**Background**

Families and travellers who still shoot film want one camera for the beach, the street and the dinner table. Most pocket models have a fixed lens or fail after a splash. We want a compact 35 mm film camera with power zoom, autofocus, built-in flash and date printing.

**Goals**

- Zoom from 42 mm or wider to 115 mm or longer, and run from one end to the other within 3.5 s.
- Wind on one frame within 2 s, and rewind the roll by itself at its end.
- The viewfinder shows what the lens takes at every zoom setting, and adjusts to the user's eyesight.
- The lens is protected in a pocket. One thumb movement of at most 6 N makes the camera ready, and it must not open by itself.
- Factory cost of at most 32 USD, without packaging.

**Constraints**

- 200,000 cameras a year.
- At most 140 x 80 x 60 mm when closed, all controls included and the strap left out.
- At most 220 g with its cell and without film.
- Splashproof to IP44, also while zooming.
- Film: 135 cartridge to ISO 1007, 25 mm across and 47 mm long, with DX code; frame 24 x 36 mm.
- Power: one CR123A lithium cell, 3 V, 17 x 34.5 mm, changed by the user.
- Tripod thread 1/4-20 UNC to ISO 1222, at least 5 mm deep.
- The maker moulds and assembles small consumer goods. Its moulds have straight-moving cores and slides, but no unscrewing cores. Assembly and soldering are done by hand at benches.

---

Positions are in millimetres: x across, y down from the top, z forward from the eyepiece.

## What the film and the zoom demand

The cartridge, the 36 mm frame and the take-up spool must lie side by side. That row, with the cell beyond it, sets the width.

The lens sets the depth. A front group of f +22 mm and a rear group of f −11 mm keep it short: at 130 mm the front group's rear vertex stands only 67 mm from the film. From 38 to 130 mm the front group moves 41.5 mm, and the rear group closes on it by 4.5 mm.

Three load cases matter:

- **Film pull.** The wind motor gives 18 N mm. Through 14 and 40 teeth that is 51 N mm at the spool, or about 5 N before losses at a full roll's 10 mm radius.
- **Zoom drive.** The motor gives 30 N mm. The ring gets 30 x 92/30 = 92 N mm before losses, for threads and two rubbing seals.
- **Pumped air.** The two moving tubes displace π x 17.5² x 23 + π x 15.1² x 23 = 39 cm³. A sealed body must breathe this in 2.8 s.

## Fitting it into 140 x 80 x 60

| Choice | Taken | Alternative | Why it loses |
|---|---|---|---|
| Lens extension | Two stages of 23 mm | One tube | With 9.6 mm behind the tube and 6.6 mm in front for cover and grip, 60 mm of depth leaves it 44 mm. Even 42 to 115 mm takes 33 mm of travel, which leaves 11 mm for guide, seal and mouth, with all the depth and range slack spent |
| Cell | Upright beyond the spool | Flat under the film | 66 + 17 = 83 mm high, over the 80 |
| Rewind | One motor and a swinging planet gear | A second motor | Another bought motor, with more leads soldered by hand |
| Lens protection | Sliding cover | Leaves in the barrel's nose | They need their own linkage, and do not fold the flash |
| Chassis and lens tubes | Glass-filled PBT | Cast aluminium | About 2.7 against 1.5 g/cm³, and the threads need machining |

The cost limit decides the rewind row and weighs on the last one.

## A lens that screws out without unscrewing moulds

The helicoid ring screws out of a fixed cylinder. A steel key plate travels with it but cannot turn. A thread of the other hand inside the ring drives the barrel out along the plate's legs, so both stages add up.

Each thread has three starts and a lead of 76 mm. A rib 22 mm high turns through 22/76 x 360 = 104°, and no rib lies over the next one. Straight cores can therefore form the ribs from both ends. Each moving tube has a notched flange 6 mm long that runs on them.

The ring slides 23 mm along its pinion, so the pinion has 27.4 mm of teeth. It is turned and hobbed in brass.

A stepper moves the rear group by up to 6 mm inside the barrel. This serves both zoom and focus.

## Spray out, air in

Lips of 0.3 mm EPDM wipe ring and barrel, each with 0.25 mm of overlap. Air passes a water-repellent disc over a 5 mm hole: 14 cm³/s through 19.6 mm² is 0.7 m/s, and at 160 rayl that costs about 110 Pa.

Liquid gasket closes the shell seams, and rubber collars seal the buttons.

The film door is the hard case. Its sponge seal has 0.4 mm of squeeze. I estimate that the door gives way by up to 0.29 mm, of which 0.1 mm is play. PC-ABS is about a quarter as stiff as PBT-GF30, so the remaining 0.19 mm would grow to some 0.8 mm under the same load, enough to open the seal. The door is therefore PBT-GF30, 2.1 mm thick over the film chamber and 1.3 mm behind the leaf springs.

## One cover for switch, flash and lens

The cover slides 36 mm on an arc of 600 mm radius. A magnet reports that it is open. A finger on it folds the flash, which a spring raises again. A pawl bars the cover until the lens is home.

A 2 mm ball holds the cover in both end positions. Its spring gives about 3.0 N on a 32° flank: 3.0 x tan 32° = 1.9 N without friction, against an estimated 1.3 N from the flash spring.

## Winding, viewing and exposing

Running forward, the sun gear swings the planet to the spool. In reverse it swings to four idlers that turn the rewind fork. On the bare 12 mm spool, 38 mm of film takes one turn at 120 x 14/40 = 42 rpm.

The zoom gear also turns the finder's cam, which moves two lenses. Two steel blades serve as shutter and aperture, which saves an iris.

## Pieces and processes

| Pieces | Material and process | What it asks of the shape |
|---|---|---|
| Shells, front plate, cover, flash head, battery door | PC-ABS, moulded and painted | Even walls, draft, room for paint |
| Film door | PBT-GF30, moulded and painted, springs heat-staked | Pegs for the springs |
| Chassis, lens tubes, shutter base, blade cover, rear frame, tripod socket | PBT-GF30, moulded | Short true lands; small threads tapped afterwards |
| Hood, grip, wheel, rocker, buttons, front and ring caps, small frames | ABS, moulded; buttons chromed | Cored backs or thin sections |
| Gears, spool, fork parts, latch, pawl, key ring, finder cam | Acetal; planet and finder gear PA6; all moulded | Backlash |
| Long pinion | Brass, turned and hobbed | Journals under the root circle |
| Coil springs | Stainless wire, coiled | Seats or hooks at both ends |
| Moving finder lenses; front, display and flash windows | SAN; acrylic, PC for the flash | Polished tools, bonding ledges |
| Keypads | Silicone, moulded round carbon pills | Thin webs |
| Lip seals | EPDM, cut from sheet | Room for the lip to bend |
| Blades, plates, contacts, leaf springs | Stainless 304 or 301, stamped | Bend radii of at least the thickness |
| Reflector | Aluminium, stamped | Simple bends |

The main bought parts are glass, motors, shutter actuator, sensors, display, flash tube, capacitor, pins, foam strip and 21 screws of 1.6 mm.

## Building it at a bench

1. Build rear group and shutter; put them in the barrel.
2. Screw the barrel into the ring and the ring into the cylinder. Add key plate, pawl, pinion, motor and finder.
3. Fit spool, fork, motor, gears and gear plate to the chassis.
4. Screw on the lens unit, then contacts and boards; solder the leads.
5. Slide on the front shell with its controls, then press on the zoom and finder gears.
6. Build the front plate aside with flash and cover. Solder the flash's leads to its board, screw the plate on, then the rear shell.
7. Hang the film door; fit cell and battery door.

## Check against the brief

| Target | Verdict |
|---|---|
| 42 to 115 mm | Met: 38 to 130 mm |
| Zoom run 3.5 s | Met at rated speed only: 334° at 20 rpm is 2.8 s from home. The drag of threads and seals isn't worked out yet, and must stay under the ring's 92 N mm less losses |
| Frame in 2 s | Met at rated speed: 1.4 s on the bare spool, the slowest case. The pull that cartridge and gate ask for has still to be set against the 5 N |
| Automatic rewind | Provided; to be tested |
| Finder follows the lens | Missed: the cam does follow, but both moving lenses are curved too strongly (variator about 3.4 mm focal length, 4.2 needed). Correct them before cutting tools |
| Eyesight adjustment | Met: about ±0.4 mm of lens shift at 10.5 mm focal length, or 400/10.5² = ±3.6 dioptres |
| Autofocus, flash, date | Provided, untested: range sensor and focus stepper, folding flash, LED imprinter beside the gate |
| Cover 6 N, stays shut | To be tested: estimated 2.2 to 4.1 N greased; a dry detent could pass 5 N |
| 140 x 80 x 60 mm | Met: 123.5 over the latch knob, 68.3 over the rocker, 53.1 over the grip |
| 220 g | Met by calculation: 180 to 190 g |
| IP44 | To be tested |
| Film and frame | Gate met at 24 x 36 mm, cartridge room at 26 x 47.4 mm for 25 x 47; check DX pins and fork reach on cartridges before cutting the chassis tool |
| CR123A | Size met, contact missed: the springs just touch a 34.5 mm cell without pressure. Their bends must be set forward |
| Tripod thread | Met: 6.3 mm deep |
| 32 USD | Not costed; shared motors, two-blade shutter and moulded tubes serve it. Parts, moulding and assembly must be added up before release |

Trade-offs that I accept, and points that stay open:

- The 7 mm aperture gives f/5.4 at 38 mm but only f/18.6 at 130 mm, and the wide-angle corners are darker.
- The door seal is thinnest beside the hood. An estimated 0.1 mm of squeeze is left there, and less with a soft batch of plastic. This is open: the door must be made stiffer there, and the squeeze worked out again with creep.
- The zoom motor must be held against its cradle while the glue cures, or the gears run rough.
- The battery door is loose once off, and the bay accepts a reversed cell. A circuit on the board must block it, which isn't in the model yet.
- The open door's stop and the detent's track are plain plastic, and a stalled wind motor brings the sun gear's teeth near their limit. The teeth remain open: the motor needs a stated stall torque, and a slipping clutch like the zoom motor's if they can't bear it.
- Many leads and bonds are handwork. That benches can build 200,000 a year so isn't shown; the time for the 35 leads and the bonds has to be reckoned first.

design.py (build123d, millimetres) builds the pieces and their assembly, and ends with product, the parts list, where each made piece names the folder of its shop programs. Its other words: bodies: what moves as one, the first standing still; joins: how the copies of a body hold; joints: a tree, each at 0 in the pose drawn; stops: copies that meet at the end of a range; loops: pins that close a linkage; couples: gears, screws, belts and cables; followers: pushed along until they touch; springs: their two ends; cables: drawn only; order: each copy with the way it comes from, and how far; show: about six seconds of the product at work; along: threaded on before the wire is fixed; planet: wheels on a carrier; bends: pressed aside as the other moves; yearly: how many are made in a year; spec: the ratings, loads, sizes and flows of such a product. Part 1 of 4:

FILE: design.py
"""Splashproof 35 mm zoom camera. Its own frame: x to the grip, y from the top deck down, z from the eyepiece toward the lens."""
import math
from functools import cache

from build123d import *


WALL, RIB, DRAFT, GAP = 1.3, 1.2, 0.6, 0.2
HEIGHT, CORNER = 66, 10
MID = HEIGHT / 2
TILT, ROLL, LIFT = -4.8, -2.6, 1.85
SCREW_D, SCREW_L, SHORT_L, HEAD_D, HEAD_H, PILOT, CLEAR, BOSS = 1.6, 4.5, 4, 2.8, 0.6, 1.3, 1.9, 3.4  # camera tapping screws
PIN, KNURL, GATE_FLAT = 1.5, 1.65, 0.5  # a flat sinks a gate's stub where the piece slides
LIP_T, LIP_GRIP = 0.3, 0.25  # rubber lips: their thickness, and how far they reach into what they wipe

# Shells
SHELL_ROWS = [(10, 61.5, 1.1, 66.1), (17, 61.3, -0.3, 66), (24, 60.9, -1.6, 65.9), (31, 60.1, -1.6, 65.8), (38, 58.7, -0.4, 65.7)]  # z, half width, top, bottom
REAR_ROWS = [(18.5, 61.5, 0.3, 66.1), (12, 61.2, 0.5, 66), (5.5, 60.1, 0.8, 65.9), (-1, 57.2, 1.1, 65.8)]
PLATE_ROWS = [(33, 60, -0.6, 66.6), (39, 56.9, -0.4, 66.4), (52, 48.5, 0, 66)]
BACK_ROWS = [(-64, 19, 15.6), (-56, 19.3, 9.9), (-48, 19.7, 6.3), (-40, 20, 4.9), (-32, 20, 4.7), (-24, 20, 4.7), (-16, 20, 4.7), (-8, 20, 4.7), (0, 19.5, 4.7),
             (8, 18.5, 4.7), (16, 17, 4.7), (24, 15, 4.1), (32, 13, 2.7), (40, 11.5, 1.3), (48, 11, 1.7), (56, 11, 3.5), (64, 12, 7.2)]  # x, z of the flank, z of the back
SWELL_ROWS = [(-62, 38.2, 38.6), (-56, 39.1, 40.1), (-50, 39.6, 41.7), (-44, 40.3, 43.7), (-38, 41.2, 46.2), (-32, 42.2, 48.7), (-26, 43, 49.3), (-20, 43.3, 49.4), (-14, 43.3, 49.5)]  # x, z of crease and shoulder
SEAM = (2, 17.5), (50, 11.5)  # the seam sweeps between these points
BAND, TONGUE = 3.5, 1.2  # from the seam to the door's edge
DOOR_GAP, DOOR_SQUEEZE = 0.6, 0.4  # the slit round the door, which its seal fills
DOOR_FLOOR, DOOR_PLAY = 2.1, 0.1  # the door's thickness over the film chamber; how far hinge and hooks let the seal push it down
RAIL_Z, RAIL_R, FACE_Z = 37.7, 600, 41.6  # the cover runs on an arc
SLOT_H, SLOT_Y, SLOT_END = 1.45, 3.6, 51.5
DECK_Y = 2.3  # underside of the control deck
PATCH_X, PATCH_Y, DOOR_X, DOOR_Y, DOOR_END = -24.9, 10.8, 16.8, 14.5, -59.3  # the door's edge round the date panel and the hood
THUMB_PIPS, THUMB_Y, THUMB_R, THUMB_H = [(25.3, 4.2), (29.6, 3.6), (33.9, 2.7)], 11, 1.2, 0.35  # x, z of the grip's pips on the door

# Cover
COVER_ROWS = [(37, 22, 0, 5), (43.3, 21.7, 1.4, 5), (46.8, 21, 5.5, 8), (49.5, 19.3, 10.5, 10), (50.8, 17.5, 19, 9), (51.4, 14, 27, 5)]  # z, right edge, inset, corner
COVER_EDGE, COVER_LEFT, COVER_BOW, COVER_TRAVEL = -16.3, -21, 48, 36
COVER_TURN = math.degrees(COVER_TRAVEL / RAIL_R)
LUG_X, LUG_L, LUG_T = 12.5, 3, 1.2
GRIP_ROWS, GRIP_Z = [(0, 6.6, 16.8, 20, 4), (0.6, 7, 16.7, 20.3, 3.8), (1.4, 8.8, 16.2, 21.5, 3), (2.4, 11.6, 15.2, 24, 1.5), (2.7, 12.8, 14.5, 27, 0.6)], 50.4
DETENT, DETENT_SEAT, DETENT_RIM, BALL = (19.7, 58), 36.2, 41.6, 2
NOTCH_Z, NOTCH_SLOPE, NOTCH_LEAD = 42.45, 32, 0.3  # the detent's notches
MAGNET, MAGNET_D, MAGNET_L = (16.5, 9, 42.6), 4, 3  # over the Hall sensor when open; the barrel comes home as soon as it leaves
DOOR_MAGNET = (25, 11, 7.3)  # tells a second Hall sensor that the back is shut
BREATHER, BREATHER_D, BREATHER_T, BREATHER_HOLE = (19, 21, 40.2), 9, 0.2, 5  # under the cover, it lets the zoom's air in and out and keeps spray out

# Controls: x, z on the deck
DISPLAY, DISPLAY_W, DISPLAY_H, DISPLAY_SINK, DISPLAY_LEGS = (-8.8, 27.8), 23, 9.8, 1.1, (-3, -1, 1, 3)
MODES, MODE_W, MODE_H = [(9.8, 31.5), (9.8, 24.1)], 6, 2.4
RELEASE, RELEASE_D, RELEASE_STROKE, KEY_STROKE, HALF_R = (31.2, 25.8), 14.4, 1, 0.6, 5.4
ROCKER, ROCKER_D, ROCKER_W, ROCKER_SLANT, ROCKER_TILT, ROCKER_Y = (47.4, 26.4), 10.6, 9.2, -50, 8, 3
DATES, DATE_D = [(-34.3, 12), (-27.6, 12)], 2.4
DATE_X = (DATES[0][0] + DATES[1][0]) / 2
SOCKET, SOCKET_TILT = (-45.6, 5.4), 55
BOARD_Y, BOARD_T, MAT, DOME_H = 5.8, 0.8, 0.6, 2.4  # main board and rubber keypad
PILL_D, PILL_T, DATE_GAP, PRELOAD, OVERTRAVEL = 1.6, 0.4, 0.35, 0.15, 0.2  # carbon pills in the keys
HALF_STROKE, WEB, STALK_D, VENT = 0.45, 0.55, 1, (1, 0.1)  # the half-press keys, and the air grooves under the shutter button's keys
FOOT, COLLAR_SQUEEZE = DOME_H - BOARD_Y - PRELOAD, 0.4
BOARD_OUTLINE = [(-38.5, 10), (-25.4, 10), (-25.4, 14.5), (55.5, 14.5), (55.5, 34.8), (-22.5, 34.8), (-22.5, 21.3), (-38.5, 21.3)]
BOARD_SCREWS, BOARD_PEG, PEG_HOLE = [(-28.5, 18), (20.8, 17.5)], (40.5, 32.3), 1.5
BOARD_POSTS, POST_D = [(20.8, 32.3), RELEASE], 3  # under the keys

# Finder
HOOD_CURVE = [(-14, 13.2), (-21, 11.7), (-24.9, 7.7)]
HOOD_ROWS = [(13.2, -25, 16.6, 0.9), (9.6, -24.9, 16.5, 1.3), (0, -24.4, 3.8, 3.4)]  # z, left, right, top
FINDER, SENSOR, SENSOR_Z, FINDER_D = (-6.3, 9.8), (-13.2, 9.8), 36.3, 6
# Objective and variator ride on a cam that the zoom motor turns; a relay sets their image upright in the mask, before the eyepiece
OBJECTIVE_F, VARIATOR_F, FINDER_WIDE, FINDER_SHIFT = -4.6, 4.2, 3.6, 0.8  # focal lengths: each lens, and the pair at wide angle; what their thickness adds
MASK, MASK_Z, RELAY_D, RELAY_L = (3.1, 2.1), 13.6, 4, 7.2
FINDER_RODS, FINDER_ROD_Z, FINDER_ROD_L, FINDER_BOSS_Z = [(-2.9, 12.3), (-9.2, 12.4)], (13.2, 15.2), 24, 20
DRIVE_TEETH, CAM_TEETH, CAM_ANGLE, CAM_GEAR_T, CAM_HUB, CAM_RIM, CAM_TRACK = 21, 21, 187.5, 1.2, 3.6, 6.2, 2.6
CAM_LEAD = 4  # degrees by which the ramps begin early, for the round followers; ramps and rods are greased
PIP_R, PIP_Z, HOOK, HOOK_Z = 0.5, (-7, -4), (-2.7, 9.7), (-7, -2.1)  # followers and spring hooks, behind variator and objective
WHEEL, WHEEL_D, WHEEL_RIBS, WHEEL_Z, SHOULDER_Z, SPINDLE = (-19.7, 9.8), 6.2, 20, 4, 4.4, 2.2
CAM_Z, CAM_SLOPE, CAM_R, ARM_Z, TOWER_Z = 7.4, 12, 2, 8.9, 16

# Flash
FLASH, FLASH_R, FLASH_Z, FLASH_SWING, CRANK_R, CRANK_D = (-29.5, 5), 5, 23.2, 90, 2.6, 1.8
LAMP_X, LAMP_L, LAMP_Z, PANE_Z = -45.5, 18, 30.4, 33.6
REFLECTOR_T, REFLECTOR_W, REFLECTOR_STEPS = 0.2, LAMP_L - 2, [3.2, 68, 2.2, 68, 3.2]
COIL_LEGS = 4.6, 2.6
COIL_Z, COIL_R, COIL_WIRE, COIL_TURNS, COIL_PITCH = 40.5, 1.4, 0.3, 10.32, -0.32
FLASH_BOARD, FLASH_BOARD_Z, FLASH_SCREWS = (-52.5, -25.5, 19.5, 58), 34.6, [(-49.5, 22.5), (-49.5, 55)]
CAPACITOR, CAPACITOR_D, CAPACITOR_L, CAPACITOR_LEG = (-31, 25), 10, 29, 2.5  # the flash's board

# Lens unit, about its own axis
LENS = (-3, 34.5)
# Two groups zoom and focus by their spacing. Each has its power in the face toward the other, so the spacing counts from vertex to vertex
WIDE, TELE, FRONT_F, REAR_F = 38, 130, 22, -11
FRONT_Z, REAR_Z, REAR_SHIFT = 29.4, 11, 0.5  # those vertices at home; what the rear group's thickness adds to the back focus
LEAD, STAGE, FLANGE_H, MODULE, BACKLASH = 76, 23, 6, 0.4, 0.1  # three-start helicoids, greased
THREAD_Z, THREAD_L, THREAD_W, FLANK, THREAD_PLAY = 4, 22, 1.1, 45, 0.05  # a rib's start above the flange that runs on it, its height, crest and flank angle; play a side
FIXED_STARTS, RING_STARTS = (300, 187, 74), (83, 203, 323)  # the pinion lies in the cylinder's widest gap
ZOOM_TURN = 360 * STAGE / LEAD
BASE_Z, SHELF_Z, MOUTH_Z, FIXED_BORE, FIXED_R = 9.6, 12.4, 39.3, 19, 20.7
RING_Z, RING_TOP, RING_R, RING_BORE, TEETH_Z, TEETH_H, SEAL_Z, SEAL_R = 10.2, 44.6, 17.5, 16, 12.2, 2.5, 42.3, 16.6
BARREL_Z, BARREL_TOP, BARREL_R, LEDGE_Z, SHUTTER_Z = 12.9, 45.3, 15.1, 15.6, 28.9
RING_TEETH, PINION_TEETH, ZOOM_TEETH, PINION_ANGLE, MOTOR_ANGLE = 92, 14, 30, -45, -104
KEY_T, KEY_W, KEY_R, KEY_L, KEY_LUG, KEY_ANGLE = 0.5, 4, 13.35, 31, 20.6, 198
GEAR_Z, ZOOM_GEAR_T, MOTOR_W, MOTOR_T, MOTOR_L = 35.1, 2, 10, 8, 21
KEY_ROOT, JOURNALS, JOURNAL_D, CHAMFER = KEY_R - 2 * KEY_T, (1.2, 1.8), 2, 0.2
PINION_Z, CAM_GEAR_Z = (RING_Z + 0.1, TEETH_Z + TEETH_H + STAGE), GEAR_Z + ZOOM_GEAR_T + GAP
PAWL, PAWL_ANGLE, PAWL_RISE, PAWL_TOP, PAWL_SEAL_Z = (20.7, 18.8), 33, 1.2, 41.6, 39.4  # it bars the cover's way until the ring comes home on its foot
PAWL_X, PAWL_W, PAWL_Z = (-10.2, -7.4, -3), (1.8, 3.2), (TEETH_Z - RIB, 15, 24)  # foot, slider and crank, from its tip
FRONT_D, FRONT_SAG, FRONT_L, REAR_D, REAR_FLATS = 11, 1.3, 7.4, 22, 15
APERTURE, BLADE_PIVOT, BLADE_TURN, BLADE_T, SHUTTER_GAP, LID_T = 7, (-9.5, 2.6), 35, 0.15, 0.5, 0.9
BLADE_OUTLINE = [(4.4, -1.1), (4.4, 3), (2.5, 4.5), (-10.6, 4.4), (-11.5, 2.6), (-12.2, -0.9), (-9.2, -1.5), (-7.5, -1.1)]
LID_PEG, LID_SCREWS, NUT, FOCUS_PITCH = (-9.6, -7.6), [(10.3, -3), (-7.2, 9.4)], (6.6, 9.6), 0.35
ROD, SIDE_ROD, ROD_D, ROD_L, ROD_PLAY, BUSH_L = (3.2, 10.8), (5.6, -10.6), 1.2, 16, 0.04, 5.9
LEAD_HOLE, LOOP = (-6, -10.8), (19.9, 21.6, 1, 6.5)  # the pocket beside the key's groove, in which the leads' loop rolls
FOCUS_TRAVEL = SHUTTER_Z - SHUTTER_GAP - LID_T - LEDGE_Z - BUSH_L  # a stepper sets the rear group for zoom and focus alike

# Film path for the 135 cartridge and 24 x 36 frame (ISO 1007)
GATE_W, GATE_H, FILM_W, FILM_Z, RIM_Z = 36, 24, 35, 7.7, 8.4
CARTRIDGE, CARTRIDGE_R, SPOOL, SPOOL_R, SPOOL_D = (-39.5, 20), 13, (30, 16.5), 11, 12
CARTRIDGE_TOP, SPOOL_TOP, FLOOR_Y, BAY_Y, TRAIN_Y, TRAIN_T = 11.4, 14.8, 60.2, 61.4, 63.2, 1.7
SUN, SUN_TEETH, PLANET_TEETH, IDLER_TEETH, WIND_TEETH, SWING = (28, 32.8), 14, 22, 32, 40, 20
IDLER_WAYS, FILM_SENSOR = (185, 212, 180), (-22.4, 49.5)
FORK_D, FORK_HUB, FORK_STOP, FORK_TRAVEL, FORK_POCKET = 8.4, 11.6, 2.5, 2, 1.3  # the fork's tip ducks as the cartridge slides in
TRAIN_PLATE, TRAIN_PLATE_T, TRAIN_PLATE_Y = [(-45, 15), (20, 15), (24, 12), (36, 12), (36, 21), (31, 35), (7, 33), (2, 25.5), (-45, 25.5)], 0.38, TRAIN_Y + 0.1
IMPRINTER, IMPRINTER_SIZE = (LENS[0] + GATE_W / 2 + 1.3, 26.5), (2.6, 3.6, BASE_Z - RIM_Z)  # writes the date as the frame is wound past it
DX_PINS, DX_D = [(CARTRIDGE[0], y) for y in (48.5, 41.2, 35.6, 30)], 1.5  # the cartridge's DX code: the common pad, at the end where the hub stands out, and three speed pads
HINGE, KNUCKLE_R, KNUCKLE_Y, DOOR_SWING = (59.3, 6), 1.85, (19.5, 23.5, 42.5, 46.5), 130
LATCH_X, LATCH_Y, LATCH_L, LATCH_TRAVEL, LATCH_SEAT, LATCH_KNOB, KNOB_Z = -56.7, 23, 7, 2, 38.5, (8, 13), 1.35
LATCH_NOSES, HOOK_X, LATCH_FACE = (0, 22), -57.2, -2.3  # one nose for each of the door's hooks
LATCH_Z, BARB_Z = SEAM[0][1] - BAND + RIB + 1.05, SEAM[0][1] - BAND + RIB + 2.1
LEAF_T, LEAF_W, LEAF_STEPS, LEAF_X, LEAF_Z, PRESSURE_T = 0.15, 6, [14, 4, 12, -4, 8, -4, 12, 4, 3], LENS[0] - 30, 6.2, 0.3
GUIDE, GUIDE_T, GUIDE_STEPS = (13.5, 43.5), 0.08, [8, 20, 11.6, -35, 2.5]  # presses the leader on the spool
LEAF_PEGS, LEAF_R, REFLECTOR_R = (2, 6), 1, 0.5  # R: inside radius of the bends
PEG_D, STAKE_D, STAKE_H = 1.35, 2.2, 0.3
GUIDE_X = GUIDE[0] - GUIDE_STEPS[0] / 2
STAKES = [(x + dx, y, LEAF_Z + t) for x, y, t in ((LEAF_X, LENS[1], LEAF_T), (GUIDE_X, GUIDE[1], GUIDE_T)) for dx in LEAF_PEGS]  # all beside the pressure plate or staked before it
CELL, CELL_Y, CELL_D, CELL_L, LID_Y = (50, 25), 19.5, 17, 34.5, (17.4, 56.1)  # CR123A cell
CELL_RIBS, LID_GAP, LID_SQUEEZE = (CELL_Y + 7, CELL_Y + CELL_L - 7), 0.75, 0.35
LID_SNAP, LID_KEY, LID_CATCH, LID_POSTS = (18.3, 21.6), (17.3, 19.2), 54.6, (18.2, 55.4)  # z of the battery door's arm and key; x and y of the posts that they meet
RIBBON_Y, RIBBON_T = (34, 39), 0.1  # the ribbon pulls the cell out
CONTACT_T, CONTACT_W, CONTACT_STEPS, CONTACT_HOLE = 0.25, 4.5, [4.5, 82, 8.6, 30, 2], 2.2
WING_STEPS, WING_W, WING_AT = [0.75, 35, 2.2], 4, 6.2  # the contact's flared sides lead the cell in
TRIPOD, TRIPOD_D, TRIPOD_THREAD, TRIPOD_CORE, TRIPOD_DEPTH = (-7, 31.5), 9, 6.35, 5.1, 6.3  # 1/4-20 UNC tripod thread (ISO 1222)
STRAP, KEEPER, KEEPER_DROP = (13, 19), (80, 21, 10.3), 13  # y, z of the strap's bar; the keeper on its cord

# Screws along z: x, y, z under the head
PLATE_SCREWS = [(-56, 17, SEAM[0][1] - BAND), (-56, 52, SEAM[0][1] - BAND)]
REAR_SCREWS = [(54, 21, SEAM[1][1] - BAND), (54, 51, SEAM[1][1] - BAND)]
CHASSIS_SCREWS = [(CARTRIDGE[0], 15.5, CARTRIDGE[1] + CARTRIDGE_R + 0.5), (10, 57.4, RIM_Z), (55.5, 14.5, CELL[1] - CELL_D / 2 - RIB)]
LENS_SCREWS, LENS_PEG, KEY_SCREWS, SUNK_Z = [(8.5, 20.3), (-16.4, -15.2)], (-13.5, 17.6), [(5, -11), (-5, 11)], RIM_Z + 0.3  # sunk, to clear the film

X, Y, Z = Vector(1, 0, 0), Vector(0, 1, 0), Vector(0, 0, 1)
SLOPE = math.tan(math.radians(DRAFT))


def polar(r, angle, about=(0, 0)):
    return about[0] + r * math.cos(math.radians(angle)), about[1] + r * math.sin(math.radians(angle))


def bearing(a, b):
    return math.degrees(math.atan2(b[1] - a[1], b[0] - a[0]))


def apart(*teeth):
    return MODULE * sum(teeth) / 2


def between(a, ra, b, rb):
    """The centre that lies ra from a and rb from b."""
    d = math.dist(a, b)
    return polar(ra, bearing(a, b) - math.degrees(math.acos((ra**2 + d**2 - rb**2) / (2 * ra * d))), a)


def meshed(a, teeth_a, phase_a, b, teeth_b):
    """The angle at which gear b meshes with gear a."""
    return bearing(b, a) + 180 / teeth_b - (phase_a - bearing(a, b)) * teeth_a / teeth_b


def zoomed(f):
    """How far the barrel and the rear group stand from home when a far subject is sharp: 4.2 and 1 at 38 mm, 45.7 and 5.5 at 130."""
    spacing = FRONT_F + REAR_F - FRONT_F * REAR_F / f
    return FILM_Z + f * (1 - spacing / FRONT_F) + REAR_SHIFT + spacing - FRONT_Z, FRONT_Z - REAR_Z - spacing


def finder_lenses(f):
    """Where variator and objective stand when the finder shows what the lens takes."""
    scale = f / WIDE * FINDER_WIDE / -OBJECTIVE_F
    variator = MASK_Z + RELAY_L + FINDER_SHIFT + VARIATOR_F * (1 + scale)
    return variator, variator + VARIATOR_F * (1 + 1 / scale) + OBJECTIVE_F


PINION = polar(apart(RING_TEETH, PINION_TEETH), PINION_ANGLE)
ZOOM_MOTOR = polar(apart(PINION_TEETH, ZOOM_TEETH) - 0.07, MOTOR_ANGLE, PINION)  # glue and play only move it away
MOTOR_AXIS, MOTOR_TURN = (LENS[0] + ZOOM_MOTOR[0], LENS[1] + ZOOM_MOTOR[1]), ZOOM_TURN * RING_TEETH / ZOOM_TEETH
FINDER_CAM, CAM_TURN = polar(apart(DRIVE_TEETH, CAM_TEETH), CAM_ANGLE, MOTOR_AXIS), MOTOR_TURN * DRIVE_TEETH / CAM_TEETH
FOLLOWER_ANGLE, FINDER_Z = bearing(FINDER_CAM, FINDER_RODS[0]), finder_lenses(WIDE)
CAM_MIDDLE = FINDER_Z[1] + PIP_Z[1] - 1.5  # the cam is drafted both ways from here
AT_PAWL, AT_KEY = Pos(*PAWL) * Rot(0, 0, PAWL_ANGLE), Rot(0, 0, KEY_ANGLE)
CARRIER_L = apart(SUN_TEETH, PLANET_TEETH)
PLANET = between(SUN, CARRIER_L, SPOOL, apart(PLANET_TEETH, WIND_TEETH))
SWUNG = polar(CARRIER_L, bearing(SUN, PLANET) - SWING, SUN)
IDLERS = [polar(apart(PLANET_TEETH, IDLER_TEETH), IDLER_WAYS[0], SWUNG)]
for way in IDLER_WAYS[1:]:
    IDLERS.append(polar(apart(IDLER_TEETH, IDLER_TEETH), way, IDLERS[-1]))
IDLERS.append(between(CARTRIDGE, apart(IDLER_TEETH, WIND_TEETH), IDLERS[-1], apart(IDLER_TEETH, IDLER_TEETH)))
TRAIN_SCREWS = IDLERS[0], IDLERS[2]
CRANK = polar(CRANK_R, -135, FLASH)
# The shutter's dome lies under the button's centre, between two for the half press: however the button turns or rocks, one of these closes first
HALF_KEYS = [(RELEASE[0] + dx, RELEASE[1]) for dx in (-HALF_R, HALF_R)]
DOMES = [(*m, KEY_STROKE) for m in MODES] + [(*HALF_KEYS[0], HALF_STROKE), (*RELEASE, RELEASE_STROKE), (*HALF_KEYS[1], HALF_STROKE)]
DOMES += [(*polar(r, ROCKER_SLANT, ROCKER), 0.5) for r in (-3.3, 3.3)]
DOMES = [(x, z, stroke + PRELOAD - OVERTRAVEL) for x, z, stroke in DOMES]  # x, z, gap under the carbon pill

# Solder pads for the leads: the first pad, how many, and the way of their row
PAD_PITCH = 1.8

PADS = {name: [polar(PAD_PITCH * k, angle, first) for k in range(count)] for name, (first, count, angle) in {
    "cell": ((49, 16.5), 2, 180), "zoom": ((17.5, 21.5), 2, 90), "pulse": ((16.9, 27.5), 3, 90), "wind": ((25, 33), 2, 0), "date": ((29.2, 33), 4, 0), "lens": ((-36.8, 14.6), 6, 0),
    "range": ((-19, 33), 4, 0), "film": ((-36.8, 19.4), 3, 0), "flash": ((-20.9, 20.4), 6, 90), "inlet": ((-45.8, 21.2), 6, 0)}.items()}
PADS["tube"] = [(-37.8, 25.5), (-37.8, 29.5)]  # wider apart, for the high voltage
TRIGGER_COIL, COIL_H = (-42, 36), 3  # the trigger lead leaves from its top


def outline(x0, x1, y0, y1, z, r=0, taper=0):
    """A rounded rectangle at height z. r: one radius, or the left and the right one; taper narrows its right end."""
    wire = Wire.make_polygon([(x0, y0, z), (x1, y0 + taper, z), (x1, y1 - taper, z), (x0, y1, z)])
    for x, radius in zip((x0, x1), r if isinstance(r, tuple) else (r, r)):
        if radius:
            wire = wire.fillet_2d(radius, [v for v in wire.vertices() if abs(v.X - x) < 1e-6])
    return wire


def block(x0, x1, y0, y1, z0, z1, draft=0, r=0):
    """A block that narrows by its draft from z0 to z1."""
    (y0, y1), high = sorted((y0, y1)), abs(z1 - z0)
    long, wide, d = x1 - x0, y1 - y0, high * math.tan(math.radians(draft))
    plane = Plane((x0, y1, z0), x_dir=X, z_dir=-Y) if z1 > z0 else Plane((x0, y0, z0), x_dir=X, z_dir=Y)
    solid = Solid.make_wedge(long, high, wide, d, d, long - d, wide - d, plane)
    return solid.fillet(r, [e for e in solid.edges() if abs(e.tangent_at().Z) > 0.5]) if r else solid


def rod(at, d, length, way=Z, draft=0):
    """A round that narrows by its draft along its way."""
    plane = Plane(at, z_dir=way)
    return Solid.make_cone(d / 2, d / 2 - length * math.tan(math.radians(draft)), length, plane) if draft else Solid.make_cylinder(d / 2, length, plane)


def across(edges, y0=-20, y1=90):
    """An outline in x and z, run through the camera along y."""
    wire = Wire(edges) if isinstance(edges[0], Edge) else Wire.make_polygon([(x, 0, z) for x, z in edges])
    return Solid.extrude(Face(wire), (0, y1 - y0, 0)).moved(Location((0, y0, 0)))


def lines(*points):
    return [Edge.make_line(a, b) for a, b in zip(points, points[1:])]


def deck(x, y, z):
    """A place whose own z points out of the camera's top."""
    return Location(Plane((x, y, z), x_dir=X, z_dir=-Y))


def cut(*shapes):
    add(list(shapes), mode=Mode.SUBTRACT)


def keep(shape):
    add(shape, mode=Mode.INTERSECT)


def turned(*points):
    """A solid of revolution about z, from its radii and heights."""
    return Solid.revolve(Face(Wire.make_polygon([(r, 0, z) for r, z in points])), 360, Axis.Z)


def sector(r0, r1, start, width, z):
    a, b = (Edge.make_three_point_arc(*[(*polar(r, start + width * f), z) for f in (0, 0.5, 1)]) for r in (r0, r1))
    return Face(Wire([a, Edge.make_line(a @ 1, b @ 1), b, Edge.make_line(b @ 0, a @ 0)]))


def thread(r, starts, z, hand, z0, z1, play=0):
    """The ribs of a helicoid round a tube of radius r, which pass their start angles at height z; with play, their notches. hand is 1 for right and -1 for left."""
    side = [(x, THREAD_W / 2 + play + (x - r) * math.tan(math.radians(FLANK))) for x in ((r - 0.3, r + 2.5) if play else (r + THREAD_PLAY, r + 1.9))]
    section = Face(Wire.make_polygon([(x, -y, z0) for x, y in side] + [(x, y, z0) for x, y in side[::-1]]))
    rib = Solid.extrude_linear_with_rotation(section, (0, 0, z0), (0, 0, z1 - z0), hand * 360 * (z1 - z0) / LEAD)
    return [rib.rotate(Axis.Z, start + hand * 360 * (z0 - z) / LEAD) for start in starts]


def ribs(r, starts, z, hand):
    z0, z1, end = z + THREAD_Z, z + THREAD_Z + THREAD_L, 3.6  # their ends are cut short, so that none lies over the next
    return [rib & fan(r, r + 3, start - hand * end, hand * (360 * THREAD_L / LEAD + 2 * end), z0, z1) for rib, start in zip(thread(r, starts, z0, hand, z0, z1), starts)]


def flange(r, outer, starts, z, hand):
    """The notched flange of a tube, which runs on the ribs."""
    return rod((0, 0, z), 2 * outer, FLANGE_H).cut(rod((0, 0, z), 2 * r - 0.4, FLANGE_H), *thread(r, starts, z + THREAD_Z, hand, z - 1, z + FLANGE_H + 1, THREAD_PLAY))


def fan(r0, r1, start, width, z0, z1):
    return Solid.extrude(sector(r0, r1, start, width, z0), (0, 0, z1 - z0))


def gear(teeth, z, width):
    """Involute teeth of 20 degrees; one points along x."""
    pitch = apart(teeth)
    base, root, tip = pitch * math.cos(math.radians(20)), pitch - 1.25 * MODULE, pitch + MODULE
    roll = lambda r: math.tan(a := math.acos(base / r)) - a
    half = lambda r: math.degrees((math.pi * MODULE - BACKLASH) / 4 / pitch + roll(pitch) - roll(max(r, base)))
    foot, edges = max(base, root), []
    for k in range(teeth):
        at = lambda r, side, step=0: (*polar(r, 360 * (k + step) / teeth + side * half(r)), z)
        edges += [Edge.make_three_point_arc(*[at(r, side) for r in (foot, pitch, tip)]) for side in (-1, 1)] + lines(at(tip, -1), at(tip, 1))
        edges += lines(at(foot, 1), at(root, 1), at(root, -1, 1), at(foot, -1, 1)) if foot > root else lines(at(root, 1), at(root, -1, 1))
    return Solid.extrude(Face(Wire(edges)), (0, 0, width))


def flatted(d, z0, z1, more=0):
    """A D shaft, or the bore for one."""
    return rod((0, 0, z0), d + more, z1 - z0).cut(block(-d, d, 0.3 * d + more / 2, d, z0, z1))


def flat_round(d, flats, z0, z1):
    return rod((0, 0, z0), d, z1 - z0) & block(-d, d, -flats / 2, flats / 2, z0, z1)


def bent(steps, t, width, radius):
    """A strip along x: lengths with bends between them, which fold up if positive."""
    at, heading, sides = (0, 0), 0, ([], [])
    side = lambda p, a, s: (polar(s * t, a + 90, p)[0], 0, polar(s * t, a + 90, p)[1])
    for k, step in enumerate(steps):
        if k % 2:
            r = radius + t if step > 0 else -radius
            centre = polar(r, heading + 90, at)
            way = [(polar(r, heading + step * f - 90, centre), heading + step * f) for f in (0, 0.5, 1)]
        else:
            way = [(at, heading), (polar(step, heading, at), heading)]
        for s in (0, 1):
            sides[s].append((Edge.make_three_point_arc if k % 2 else Edge.make_line)(*[side(p, a, s) for p, a in way]))
        at, heading = way[-1]
    return across([*sides[0], *sides[1], *lines(sides[0][0] @ 0, sides[1][0] @ 0), *lines(sides[0][-1] @ 1, sides[1][-1] @ 1)], -width / 2, width / 2)


def rail_z(x, rise=0):
    return RAIL_Z - RAIL_R + math.sqrt((RAIL_R + rise) ** 2 - x**2)


def under_rail(rise=0, y0=-20, y1=90):
    a, top, b = [(x, 0, rail_z(x, rise)) for x in (-90, 0, 90)]
    return across([Edge.make_three_point_arc(a, top, b), *lines(b, (90, 0, -30), (-90, 0, -30), a)], y0, y1)


def along_rail(edges, x0, x1):
    """A section in y and z, swept along the rail's arc from x0 to x1."""
    axis, (a, b) = Axis((0, 0, RAIL_Z - RAIL_R), Y), [math.degrees(math.asin(x / RAIL_R)) for x in (x0, x1)]
    return Solid.revolve(Face(Wire(edges)).rotate(axis, a), b - a, axis)


def rail_bar(x0, x1, y0, y1, low, high):
    corners = [(0, y0, RAIL_Z + low), (0, y1, RAIL_Z + low), (0, y1, RAIL_Z + high), (0, y0, RAIL_Z + high)]
    return along_rail(lines(*corners, corners[0]), x0, x1)


def both_rails(shape):
    return [shape, shape.mirror(Plane.XZ.offset(-MID))]


def under_seam(rise=0):
    (x0, z0), (x1, z1) = [(x, z + rise) for x, z in SEAM]
    sweep, third = [(x0, 0, z0), (x1, 0, z1)], X * (x1 - x0) / 3
    return across([Edge.make_bezier(sweep[0], third + sweep[0], -third + sweep[1], sweep[1]), *lines(sweep[1], (90, 0, z1), (90, 0, -30), (-90, 0, -30), (-90, 0, z0), sweep[0])])


def plan(rows, wall=0):
    return Solid.make_loft([outline(wall - half, half - wall, top + wall, bottom - wall, z, CORNER - wall) for z, half, top, bottom in rows])


def deck_under(z):
    return DECK_Y - (SHELL_ROWS[-1][0] - z) * SLOPE


def shell_room(wall=WALL):
    return plan([(z, half, deck_under(z) - WALL, bottom) for z, half, _, bottom in SHELL_ROWS], wall)


@cache
def shell_body():
    return plan(SHELL_ROWS) & block(-70, 70, 0, 70, 0, 50)


@cache
def rear_body(wall=0):
    def section(x, flank, back):
        back += wall * (1.15 if x < -50 or x > 60 else 1)
        a, b, c, d = (x, wall - 1, flank + wall / 2), (x, 15, back), (x, 59, back), (x, HEIGHT + 1 - wall, flank + wall / 2)
        top, bottom = Edge.make_bezier(a, (x, 2.5 + wall, back), b), Edge.make_bezier(c, (x, HEIGHT - wall, back), d)
        return Wire([top, *lines(b, c), bottom, *lines(d, (x, d[1], 24), (x, a[1], 24), a)])

    return plan(REAR_ROWS, wall) & Solid.make_loft([section(*row) for row in BACK_ROWS])


def hood_side(gap=0):
    """The hood as seen from the top."""
    (top, _, right, _), (knee, _, _, _), (back, _, nose, _) = HOOD_ROWS
    curve, nose = [(x, 0, z + gap) for x, z in HOOD_CURVE], nose + 1.7 * gap
    return across([Edge.make_three_point_arc(*curve), *lines(curve[-1], (curve[-1][0], 0, -5), (nose, 0, -5), (nose, 0, back), (right + gap, 0, knee - gap / 2), (right + gap, 0, top + gap), curve[0])], -10, DOOR_Y + gap)


def date_zone(gap=0):
    """What the door leaves to the date panel, the hood and the latch."""
    return [block(-80, PATCH_X + 1, -10, PATCH_Y + gap, -20, 30), block(-80, DOOR_END + gap, -10, 80, -20, 30), block(PATCH_X - gap, 0, -10, DOOR_Y + gap, -20, 30),
            block(-1, HOOD_ROWS[0][2] + gap, -10, DOOR_Y + gap, HOOD_ROWS[1][0], 30), hood_side(gap)]


def door_zone(gap):
    return under_seam(-BAND - gap).cut(*date_zone(gap))


def door_opening(more=0):
    """What the rear shell leaves open."""
    return under_seam(more - BAND).cut(*date_zone(-more)[:3], block(-1, DOOR_X - 0.8, -10, DOOR_Y - more, HOOD_ROWS[0][0] - GAP, 30))


def cover_slots(more=0):
    """The lugs run in the long ones, the flash's finger in the short one."""
    return both_rails(rail_bar(-LUG_X - LUG_L - 0.4, 70, -20, SLOT_Y + more, -1, SLOT_H + more)) + [rail_bar(-28, -12, 1.25, SLOT_Y + more, -1, SLOT_H + more)]


def front_face(wall=0, x0=-24, flank=2.2):
    """The low right half of the front, over which the cover slides."""
    side = [(2.1 + flank * wall, 33), (2.2 + flank * wall, RAIL_Z + SLOT_H + 0.1), (3.1 + (flank - 0.5) * wall, FACE_Z - wall)]
    near, far = [(0, y, z) for y, z in side], [(0, HEIGHT - y, z) for y, z in side]
    return along_rail([*lines(*near), Edge.make_three_point_arc(near[-1], (0, MID, FACE_Z + 0.6 - wall), far[-1]), *lines(*far[::-1], near[0])], x0 - wall, 64)


def cover_zone(more=0):
    """The cover's left edge, which bows out over the lens."""
    return rod((COVER_LEFT + COVER_BOW, MID, 30), 2 * (COVER_BOW + more - 0.3), 26, draft=-1.2).fuse(block(COVER_EDGE - more + 0.3, 90, -30, 96, 30, 56, -1.2))


@cache
def plate_body(wall=0):
    def section(x, crease, shoulder):
        side = [(0.8 * wall - 0.2, crease - 7), (1.4 + 0.8 * wall, crease - wall * (1 if x < -47 else 0.7)), (11 + wall / 3, shoulder - 1.05 * wall)]
        near, far = [(x, y, z) for y, z in side], [(x, HEIGHT - y, z) for y, z in side]
        return Wire([*lines(*near), Edge.make_three_point_arc(near[-1], (x, MID, near[-1][2] + 0.5), far[-1]), *lines(*far[::-1], near[0])])

    swell = Solid.make_loft([section(*row) for row in SWELL_ROWS]).cut(cover_zone(GAP + wall))
    return swell.fuse(front_face(wall)) & plan(PLATE_ROWS, wall)


def cover_loft(rows, ruled=False, taper=0):
    return Solid.make_loft([outline(-40, right, inset, HEIGHT - inset, z, (0, r), taper) for z, right, inset, r in rows], ruled)


def cover_room(wall=WALL):
    rows = [(z - wall * down, right - wall, inset + wall * side - 0.85 * wall / WALL, r - wall) for (z, right, inset, r), down, side in zip(COVER_ROWS, (1, 0.5, 0.8, 1, 1.15), (1, 1, 0.7, 0.3, 0))]
    return cover_loft(rows, True, 0.85 * wall / WALL)


def flash_well(more=0):
    return block(-80, FLASH[0] + FLASH_R + 0.65 + more, -20, FLASH[1] + FLASH_R + 0.33 + more, 39, FLASH_Z - 0.3 - more, DRAFT)


def battery_notch(more=0):
    return block(52, 80, LID_Y[0] - 0.2 - more, LID_Y[1] + 0.2 + more, 39, CELL[1] - CELL_D / 2 - 0.3 - more, DRAFT)


def latch_notch():
    return block(-80, -58, LATCH_Y + LATCH_KNOB[0], LATCH_Y + LATCH_KNOB[1] + LATCH_TRAVEL, 0, LATCH_Z + 3.55)


def slot_shape(w, h, z0, z1):
    return block(-w / 2, w / 2, -h / 2, h / 2, z0, z1, r=h * 0.45)


def rocker_shape(more, z0, z1):
    return flat_round(ROCKER_D + 2 * more, ROCKER_W + 2 * more, z0, z1)


def on_deck(at, shape, turn=0):
    return shape.moved(deck(at[0], 0, at[1]) * Rot(0, 0, turn))


def make_front_shell():
    # The lips of the front plate and the rear shell locate it, and liquid gasket seals both seams and the flash pin's hole
    with BuildPart() as shell:
        add(shell_body())
        ledges = both_rails(rail_bar(-24, 53, 0.8, SLOT_Y + 0.3, -1.1, 3))  # the cover's lugs run on these
        cut(shell_room().cut(flash_well(1.12), *ledges))
        keep(under_rail())
        cut(under_seam(), flash_well(), battery_notch())
        add(both_rails(rail_bar(SLOT_END, 58, 2.2, SLOT_Y - 0.1, -1.1, SLOT_H - 0.1) & plan(PLATE_ROWS)))  # stops of the cover
        add(block(FLASH[0] + FLASH_R, FLASH[0] + FLASH_R + 1.2, 1, 2.4, FLASH_Z - 0.5, 33, DRAFT))  # stops the raised flash
        cut(rod((*FLASH, FLASH_Z - 2), PIN + 0.12, 3), rod((*FLASH, FLASH_Z - 0.25), PIN + 1, 0.45, -Z, 45), rod((*polar(3, 90, FLASH), FLASH_Z - 2), 2, 3))  # for the pivot and the lamp's leads
        cut(rod((SUN[0], FLOOR_Y, SUN[1]), 2 * (apart(SUN_TEETH) + MODULE + 0.4), TRAIN_PLATE_Y + 0.3 - FLOOR_Y, Y))  # clears the sun gear
        cut(on_deck(DISPLAY, block(-DISPLAY_W / 2, DISPLAY_W / 2, -DISPLAY_H / 2, DISPLAY_H / 2, -DISPLAY_SINK, 1, r=1.2)),
            on_deck(DISPLAY, block(1.7 - DISPLAY_W / 2, DISPLAY_W / 2 - 1.7, 1.7 - DISPLAY_H / 2, DISPLAY_H / 2 - 1.7, -3, 0, r=0.5)))  # frame and window lie on this ledge
        cut(*[on_deck(at, slot_shape(MODE_W + 0.3, MODE_H + 0.3, -3, 1)) for at in MODES], on_deck(RELEASE, rod((0, 0, -3), RELEASE_D + 0.4, 4)))
        cut(on_deck(ROCKER, rocker_shape(0.35, -3, 1), ROCKER_SLANT), on_deck(ROCKER, turned((0, -0.6), (5.8, -0.6), (6.6, 0.2), (0, 0.2))))
        cut(rod((TRIPOD[0], 63, TRIPOD[1]), TRIPOD_D + 0.1, 4, Y))
        cut(latch_notch())
        cut(*[rod((58, STRAP[0], STRAP[1] + dz), 2.4, 5, X) for dz in (-2.2, 2.2)])  # the strap loops round the bar between these
    return shell.part


def on_lens(x, y, z):
    return LENS[0] + x, LENS[1] + y, z


def front_pane(more, z0, z1):
    return block(SENSOR[0] - 2.6 - more, FINDER[0] + 5 + more, FINDER[1] - 3.1 - more, FINDER[1] + 3.1 + more, z0, z1, r=0.9 + more)

def make_front_plate():
    with BuildPart() as plate:
        add(plate_body())
        cut(plate_body(WALL))
        with BuildPart(mode=Mode.PRIVATE) as posts:
            for x, y, z in PLATE_SCREWS + CHASSIS_SCREWS:
                add(rod((x, y, z + RIB), BOSS, 50 - z, draft=-0.85))
            add(rod((*FLASH, COIL_Z + 0.3), 3.2, 9, draft=-DRAFT))
            x = FLASH[0] + COIL_R + COIL_WIRE / 2
            add(block(x, x + 1.2, FLASH[1] + 3.4, FLASH[1] + 5.8, COIL_Z - 0.8, 50, -DRAFT))  # holds the flash spring's leg
            add(rod((*DETENT, DETENT_SEAT - 1), 3.7, 9, draft=-DRAFT))
            add(rod(on_lens(*PAWL, PAWL_SEAL_Z), 5.6, 3))
            add(rod(Vector(BREATHER) - Z * 2 * BREATHER_T, BREATHER_D + 2, 3, draft=-DRAFT))
            add([block(LATCH_X - 0.9, LATCH_X + 0.9, LATCH_Y + y + 1.8, LATCH_Y + y + 6, 50, BARB_Z + 0.05, DRAFT) for y in LATCH_NOSES])  # these hold the latch's noses down
            add([tab for x in (-12, 38) for tab in both_rails(rail_bar(x, x + 8, SLOT_Y + 0.35, SLOT_Y + 1.35, -1, 1))])  # lips in the front shell
            add([block(-58, -57, 24, 44, 33.8, 37), block(57, 58, 11, 13, 33.8, 37)])
            add(turned((FIXED_BORE, MOUTH_Z + 0.4), (RING_R + 3, MOUTH_Z + 0.4), (RING_R + 3.2, 52), (FIXED_BORE - 0.2, 52)).moved(Pos(*LENS)))  # the barrel seal's seat
            add([rod((*at, CAM_GEAR_Z + CAM_GEAR_T + 0.3), d, 3) for at, d in ((MOTOR_AXIS, 3), (polar(2.9, -90, FINDER_CAM), 2))])  # these keep the zoom gear and the finder gear on
            add(block(CAPACITOR[0] - 3, CAPACITOR[0] + 3, 44, 45.3, 50, 44, DRAFT).cut(rod((*CAPACITOR, FLASH_BOARD_Z + BOARD_T + CAPACITOR_D / 2), CAPACITOR_D + 0.3, CAPACITOR_L, Y)))
            add(block(SENSOR[0] - 3.5, FINDER[0] + 5.8, FINDER[1] - 3.9, FINDER[1] + 3.9, SENSOR_Z + 3.6, 44))
            for y in CELL_RIBS:
                add(block(CELL[0] - 4, CELL[0] + 4, y - 0.7, y + 0.7, 42, CELL[1] + CELL_D / 2 + GAP, DRAFT))
            x, y = FLASH[0] + FLASH_R + 0.5, FLASH[1] + FLASH_R + 0.2  # these walls close the flash's well, and the finger's way into it
            walls = block(-70, x + 1.4, -9, y + 1.4, 50, 33, DRAFT).fuse(block(x, COVER_EDGE - 0.5, SLOT_Y - 0.2, SLOT_Y + 1.3, 50, 33, DRAFT))
            add(walls.cut(block(-80, x, -20, y, 50, 32, -DRAFT), under_rail(0.02)) & plate_body(WALL / 3))
            keep(plate_body(WALL / 2).fuse(under_rail(0.5)))
        cut(under_rail())
        add(posts.part)
        cut(*[rod(at, PILOT + 0.08, SCREW_L + 0.8, draft=0.85) for at in PLATE_SCREWS + CHASSIS_SCREWS])
        cut(*cover_slots())
        add(rod((*DETENT, DETENT_RIM), 3.6, 1, -Z))  # the rim keeps the ball's centre in its bore
        cut(rod((*LENS, 38), 2 * RING_R + 0.4, 6), rod((*FLASH, 38), PIN + 0.05, 5.4), rod((*DETENT, DETENT_SEAT), BALL + 0.05, 7, draft=-DRAFT), rod(on_lens(*PAWL, 38), SPINDLE + 0.12, 6))
        cut(rod(on_lens(*PAWL, PAWL_SEAL_Z), 4, 0.9, draft=45))  # the pawl's seal bends into this countersink
        cut(rod(BREATHER, BREATHER_D + GAP, 1, -Z, -DRAFT), rod(BREATHER, BREATHER_HOLE, 3))  # the breather's seat and hole
        cut(front_pane(0.1, 41, 44), block(FINDER[0] - 4.2, FINDER[0] + 4.2, FINDER[1] - 2.7, FINDER[1] + 2.7, 39, 42, r=0.8), rod((*SENSOR, 39), 3, 3))
    return plate.part


def hood_loft(wall=0):
    rows = [(z + wall * (z < 1) + 2 * wall * (z > 13), x0 + wall, x1 - wall * (1.6 if z < 1 else 1), top + wall) for z, x0, x1, top in HOOD_ROWS]
    body = Solid.make_loft([outline(x0, x1, top, 40, z, (7.5 - wall, 2 - wall)) for z, x0, x1, top in rows], ruled=True)
    step = across([(-30, SHOULDER_Z + wall), (-17.9 + wall / 2, SHOULDER_Z + wall), (-13.1 + 1.3 * wall, -1), (-30, -1)])
    return (body & block(-40, 40, -10, DOOR_Y - wall, 16, -1, DRAFT)).cut(step, rod((*WHEEL, -1), WHEEL_D + 1 + 2 * wall, SHOULDER_Z + wall + 1, draft=DRAFT))


def film_box(more=0, draft=0):
    """The outline of the film chamber's rim."""
    left, step, right = CARTRIDGE[0] - CARTRIDGE_R - RIB, CARTRIDGE[0] + CARTRIDGE_R + RIB, SPOOL[0] + SPOOL_R + RIB
    return block(left - more, step + more, CARTRIDGE_TOP - more, BAY_Y + more, 0, 30, draft).fuse(block(left - more, right + more, SPOOL_TOP - more, BAY_Y + more, 0, 30, draft))


def under_rim(rise=0):
    return across([(-90, 11.4 + rise), (-54, 11.4 + rise), (-44, RIM_Z + rise), (90, RIM_Z + rise), (90, -30), (-90, -30)])


def dish(at, tilt, w, h, depth):
    """A shallow hollow in the date panel."""
    rims = [outline(-w / 2 - m, w / 2 + m, -h / 2 - m, h / 2 + m, z, h / 2 + m - 0.1) for m, z in ((-depth, -depth), (2, 2))]
    return Solid.make_loft(rims, ruled=True).moved(deck(*at) * Rot(tilt, 0, 0))


def make_rear_shell():
    floor, inside = SEAM[0][1] - BAND + RIB, block(-59.1, 59.1, 2.95, 63.85, 20, 0, DRAFT, 7.8)
    with BuildPart() as shell:
        add(rear_body())
        with BuildPart(mode=Mode.PRIVATE) as inner:
            add(under_seam(RIB - BAND))  # closes the body round the film chamber
            cut(film_box(0.3), block(-80, DOOR_X, -30, PATCH_Y + 1, 0, 30), block(-50, DOOR_X, -30, 30, 0, 30), block(-53, 44, 50, 95, 0, 30))
            add(block(DATE_X - 8, PATCH_X, -2, BOARD_Y - MAT + 0.22, 3, 14.6, DRAFT))  # squeezes the date keys' mat
            add(rod((*SOCKET, 3), 12, 9, draft=DRAFT) & block(-70, 0, -5, PATCH_Y, 0, 20))
            add(block(-70, 70, -5, 70, 0, 20).cut(inside))  # bears the lip
        cut(rear_body(WALL).cut(inner.part))
        keep(under_seam())
        cut(door_opening())
        cut(hood_side(), block(PATCH_X, 10, PATCH_Y - 3, 20, 0, 12))
        add((shell_room(WALL + 0.05) & under_seam(TONGUE)).cut(inside, under_seam(-0.5)))  # the lip
        cut(block(-60.2, -58, LATCH_Y + LATCH_KNOB[0] - LATCH_TRAVEL - 1.8, LATCH_Y + LATCH_KNOB[1] + 2 * LATCH_TRAVEL + 1.8, floor, 20))  # for the latch's seal
        cut(dish((DATE_X, 2, DATES[0][1]), 30, 13.5, 3.8, 0.7), *[rod((x, -1, z), DATE_D + 0.3, 7, Y) for x, z in DATES])
        cut(dish((*SOCKET, 9.1), SOCKET_TILT, 11, 8.4, 1.2), rod((*SOCKET, 3), 5, 12, draft=DRAFT))
        add([block(LATCH_X + 1.5, LATCH_X + 2.5, LATCH_Y + y + 2, LATCH_Y + y + length, floor - 0.5, floor + 2) for y, length in zip(LATCH_NOSES, (14, 5))])  # the latch's guides and spring seat
        add(block(LATCH_X - 1.1, LATCH_X + 2.5, LATCH_SEAT, LATCH_SEAT + RIB, floor - 0.5, floor + 2.2))
        cut(*[block(HOOK_X - 0.95, HOOK_X + 2.2, LATCH_Y + y - 2.7, LATCH_Y + y + 1.9, 13, floor + 0.1) for y in LATCH_NOSES])
        for y0, y1 in (KNUCKLE_Y[:2], KNUCKLE_Y[2:]):
            add(rod((HINGE[0], y0, HINGE[1]), 2 * KNUCKLE_R, y1 - y0, Y))
            add([block(HINGE[0] - KNUCKLE_R, HINGE[0] + 1, y0, y1, HINGE[1], 8.8), block(HINGE[0] + 0.7, HINGE[0] + KNUCKLE_R + 0.07, y0, y1, SEAM[1][1], HINGE[1], DRAFT)])
        cut(rod((HINGE[0], 15, HINGE[1]), PIN + 0.06, 35, Y), *[rod((x, y, z - 1), CLEAR, 3) for x, y, z in PLATE_SCREWS + REAR_SCREWS])
    return shell.part


def make_film_door():
    (hx, hz), (y0, y1, y2, y3), barb = HINGE, KNUCKLE_Y, BARB_Z
    with BuildPart() as door:
        add(rear_body())
        with Locations(*[(x, THUMB_Y, z + THUMB_R - THUMB_H) for x, z in THUMB_PIPS]):
            Sphere(THUMB_R, rotation=(90, 0, 0))
        with BuildPart(mode=Mode.PRIVATE) as inner:
            add(film_box(0.05, DRAFT).cut(film_box(-0.2 - RIB, -DRAFT)) & under_rim(-1))  # the gasket's seat
            add([block(x0, x1, y - 4, y + 4, 2, LEAF_Z) for x0, x1, y in ((LEAF_X - 0.5, LEAF_X + 16, LENS[1]), (LENS[0] + 14, LENS[0] + 21, LENS[1]), (GUIDE_X, GUIDE_X + GUIDE_STEPS[0], GUIDE[1]))])
            add([block(hx - 3.5, hx, y1 + GAP, y2 - DOOR_PLAY, 2, hz + 0.8), block(hx - 1.8, hx + 2, -5, y0, 2, 12, DRAFT)])
            leaves = block(LEAF_X - 0.5, SPOOL[0] + SPOOL_D / 2, LENS[1] - 4, GUIDE[1] + 4, 12, 0, DRAFT)  # room for the pressure spring and the film guide
            add((film_box(-1) & under_rim(-1.3)).cut(rear_body(DOOR_FLOOR), leaves))  # stiffens the door against its seals
            add(block(hx - 3.7, hx - 2.4, -5, 70, 2, 12, DRAFT))  # carries the seal past the hinge
            add(block(CARTRIDGE[0] - 0.5, CARTRIDGE[0] + 0.5, 20, 52, 2, CARTRIDGE[1] - CARTRIDGE_R + 0.3))  # holds the cartridge on the DX pins
            add(rod((*DOOR_MAGNET[:2], 2), MAGNET_D + 2.2, DOOR_MAGNET[2] + MAGNET_L - 2, draft=DRAFT))
        cut(rear_body(WALL).cut(inner.part))
        keep(door_zone(DOOR_GAP))
        cut(block(hx - 0.3, 70, -5, 70, 12, 0, -DRAFT), *[block(hx - KNUCKLE_R - 0.3, 70, a, b, 0, 12) for a, b in ((y0 - GAP, y1 + GAP), (y2 - DOOR_PLAY, 70))])
        add(rod((hx, y1 + GAP, hz), 2 * KNUCKLE_R, y2 - y1 - GAP - DOOR_PLAY, Y))
        add(block(hx - 0.8, hx + 0.8, y1 + 1, y2 - 1, hz, hz - 2.8, DRAFT))  # stops the open door
        cut(rod((hx, y0, hz), PIN + 0.1, y3 - y0, Y), rod(DOOR_MAGNET, MAGNET_D + 0.1, MAGNET_L))
        add([rod(at, d, length, way) for at in STAKES for d, length, way in ((PEG_D, 0.5, -Z), (STAKE_D, STAKE_H, Z))])
        for nose in LATCH_NOSES:  # the hooks
            y = LATCH_Y + nose
            add([block(HOOK_X, HOOK_X + 1.8, y - 2, y - DOOR_PLAY, 11.1, barb + 0.5, DRAFT), block(HOOK_X, HOOK_X + 1.8, y - 1, y + 1.4, 11.1, SEAM[0][1] - BAND - DOOR_GAP, DRAFT)])
            with BuildSketch(Plane.YZ.offset(HOOK_X + 0.1)):
                Polygon((y - 1.9, barb), (y + 1.3, barb), (y + 1.3, barb + 0.5), (y - 0.6, barb + 2.6), (y - 1.4, barb + 2.6), (y - 1.9, barb + 1.6), align=None)
            extrude(amount=1.6)
    return door.part


def make_door_seal():
    # It runs all round the door's edge, inside the hinge
    x = HINGE[0] - 2.6
    with BuildPart() as seal:
        add(rear_body(0.35) & block(-70, x, -5, 70, -5, 20))
        cut(rear_body(WALL) & block(-70, x - 0.95, -5, 70, -5, 20))
        offset(door_zone(0), DOOR_SQUEEZE, mode=Mode.INTERSECT)
        cut(door_zone(DOOR_GAP))
    return seal.part


def make_door_gasket():
    with BuildPart() as gasket:
        add(film_box(-0.25))
        keep(under_rim(0.5))
        cut(film_box(-0.05 - RIB), under_rim(-1))
    return gasket.part


def latch_knob():
    return block(-5.3, LATCH_FACE, *LATCH_KNOB, KNOB_Z, 3.3)


def make_latch():
    with BuildPart() as latch:
        add(block(LATCH_FACE, -1.25, 0, LATCH_NOSES[1] + 3, -1, 4.9))
        add([block(LATCH_FACE, 1.4, y, y + length, -1, 1) for y, length in zip(LATCH_NOSES, (LATCH_L, 3))])
        add([latch_knob(), rod((0, LATCH_L, 0), 1.2, 2, Y)])
    return latch.part


def make_latch_seal():
    # It slides with the knob, and covers the knob's notch in the shell
    with BuildPart() as seal:
        with BuildSketch():
            RectangleRounded(LATCH_KNOB[1] - LATCH_KNOB[0] + 2 * LATCH_TRAVEL + 3, 3.3 - KNOB_Z + 3.1, 0.5)
            Rectangle(LATCH_KNOB[1] - LATCH_KNOB[0], 3.3 - KNOB_Z, mode=Mode.SUBTRACT)
        extrude(amount=1.5)
    return seal.part


def make_pressure_plate():
    with BuildPart() as plate:
        with BuildSketch():
            RectangleRounded(GATE_W + 8, FILM_W + 1.4, 2)
        extrude(amount=PRESSURE_T)
    return plate.part


def make_pressure_spring():
    # Its middle is welded to the plate; one end is staked beside the plate, and the other slides on the door
    with BuildPart() as leaf:
        add(bent(LEAF_STEPS, LEAF_T, LEAF_W, LEAF_R))
        cut(*[rod((x, 0, -1), PIN, 2) for x in LEAF_PEGS])
    return leaf.part


def make_film_guide():
    with BuildPart() as guide:
        add(bent(GUIDE_STEPS, GUIDE_T, LEAF_W, LEAF_R))
        cut(*[rod((x, 0, -1), PIN, 2) for x in LEAF_PEGS])
    return guide.part
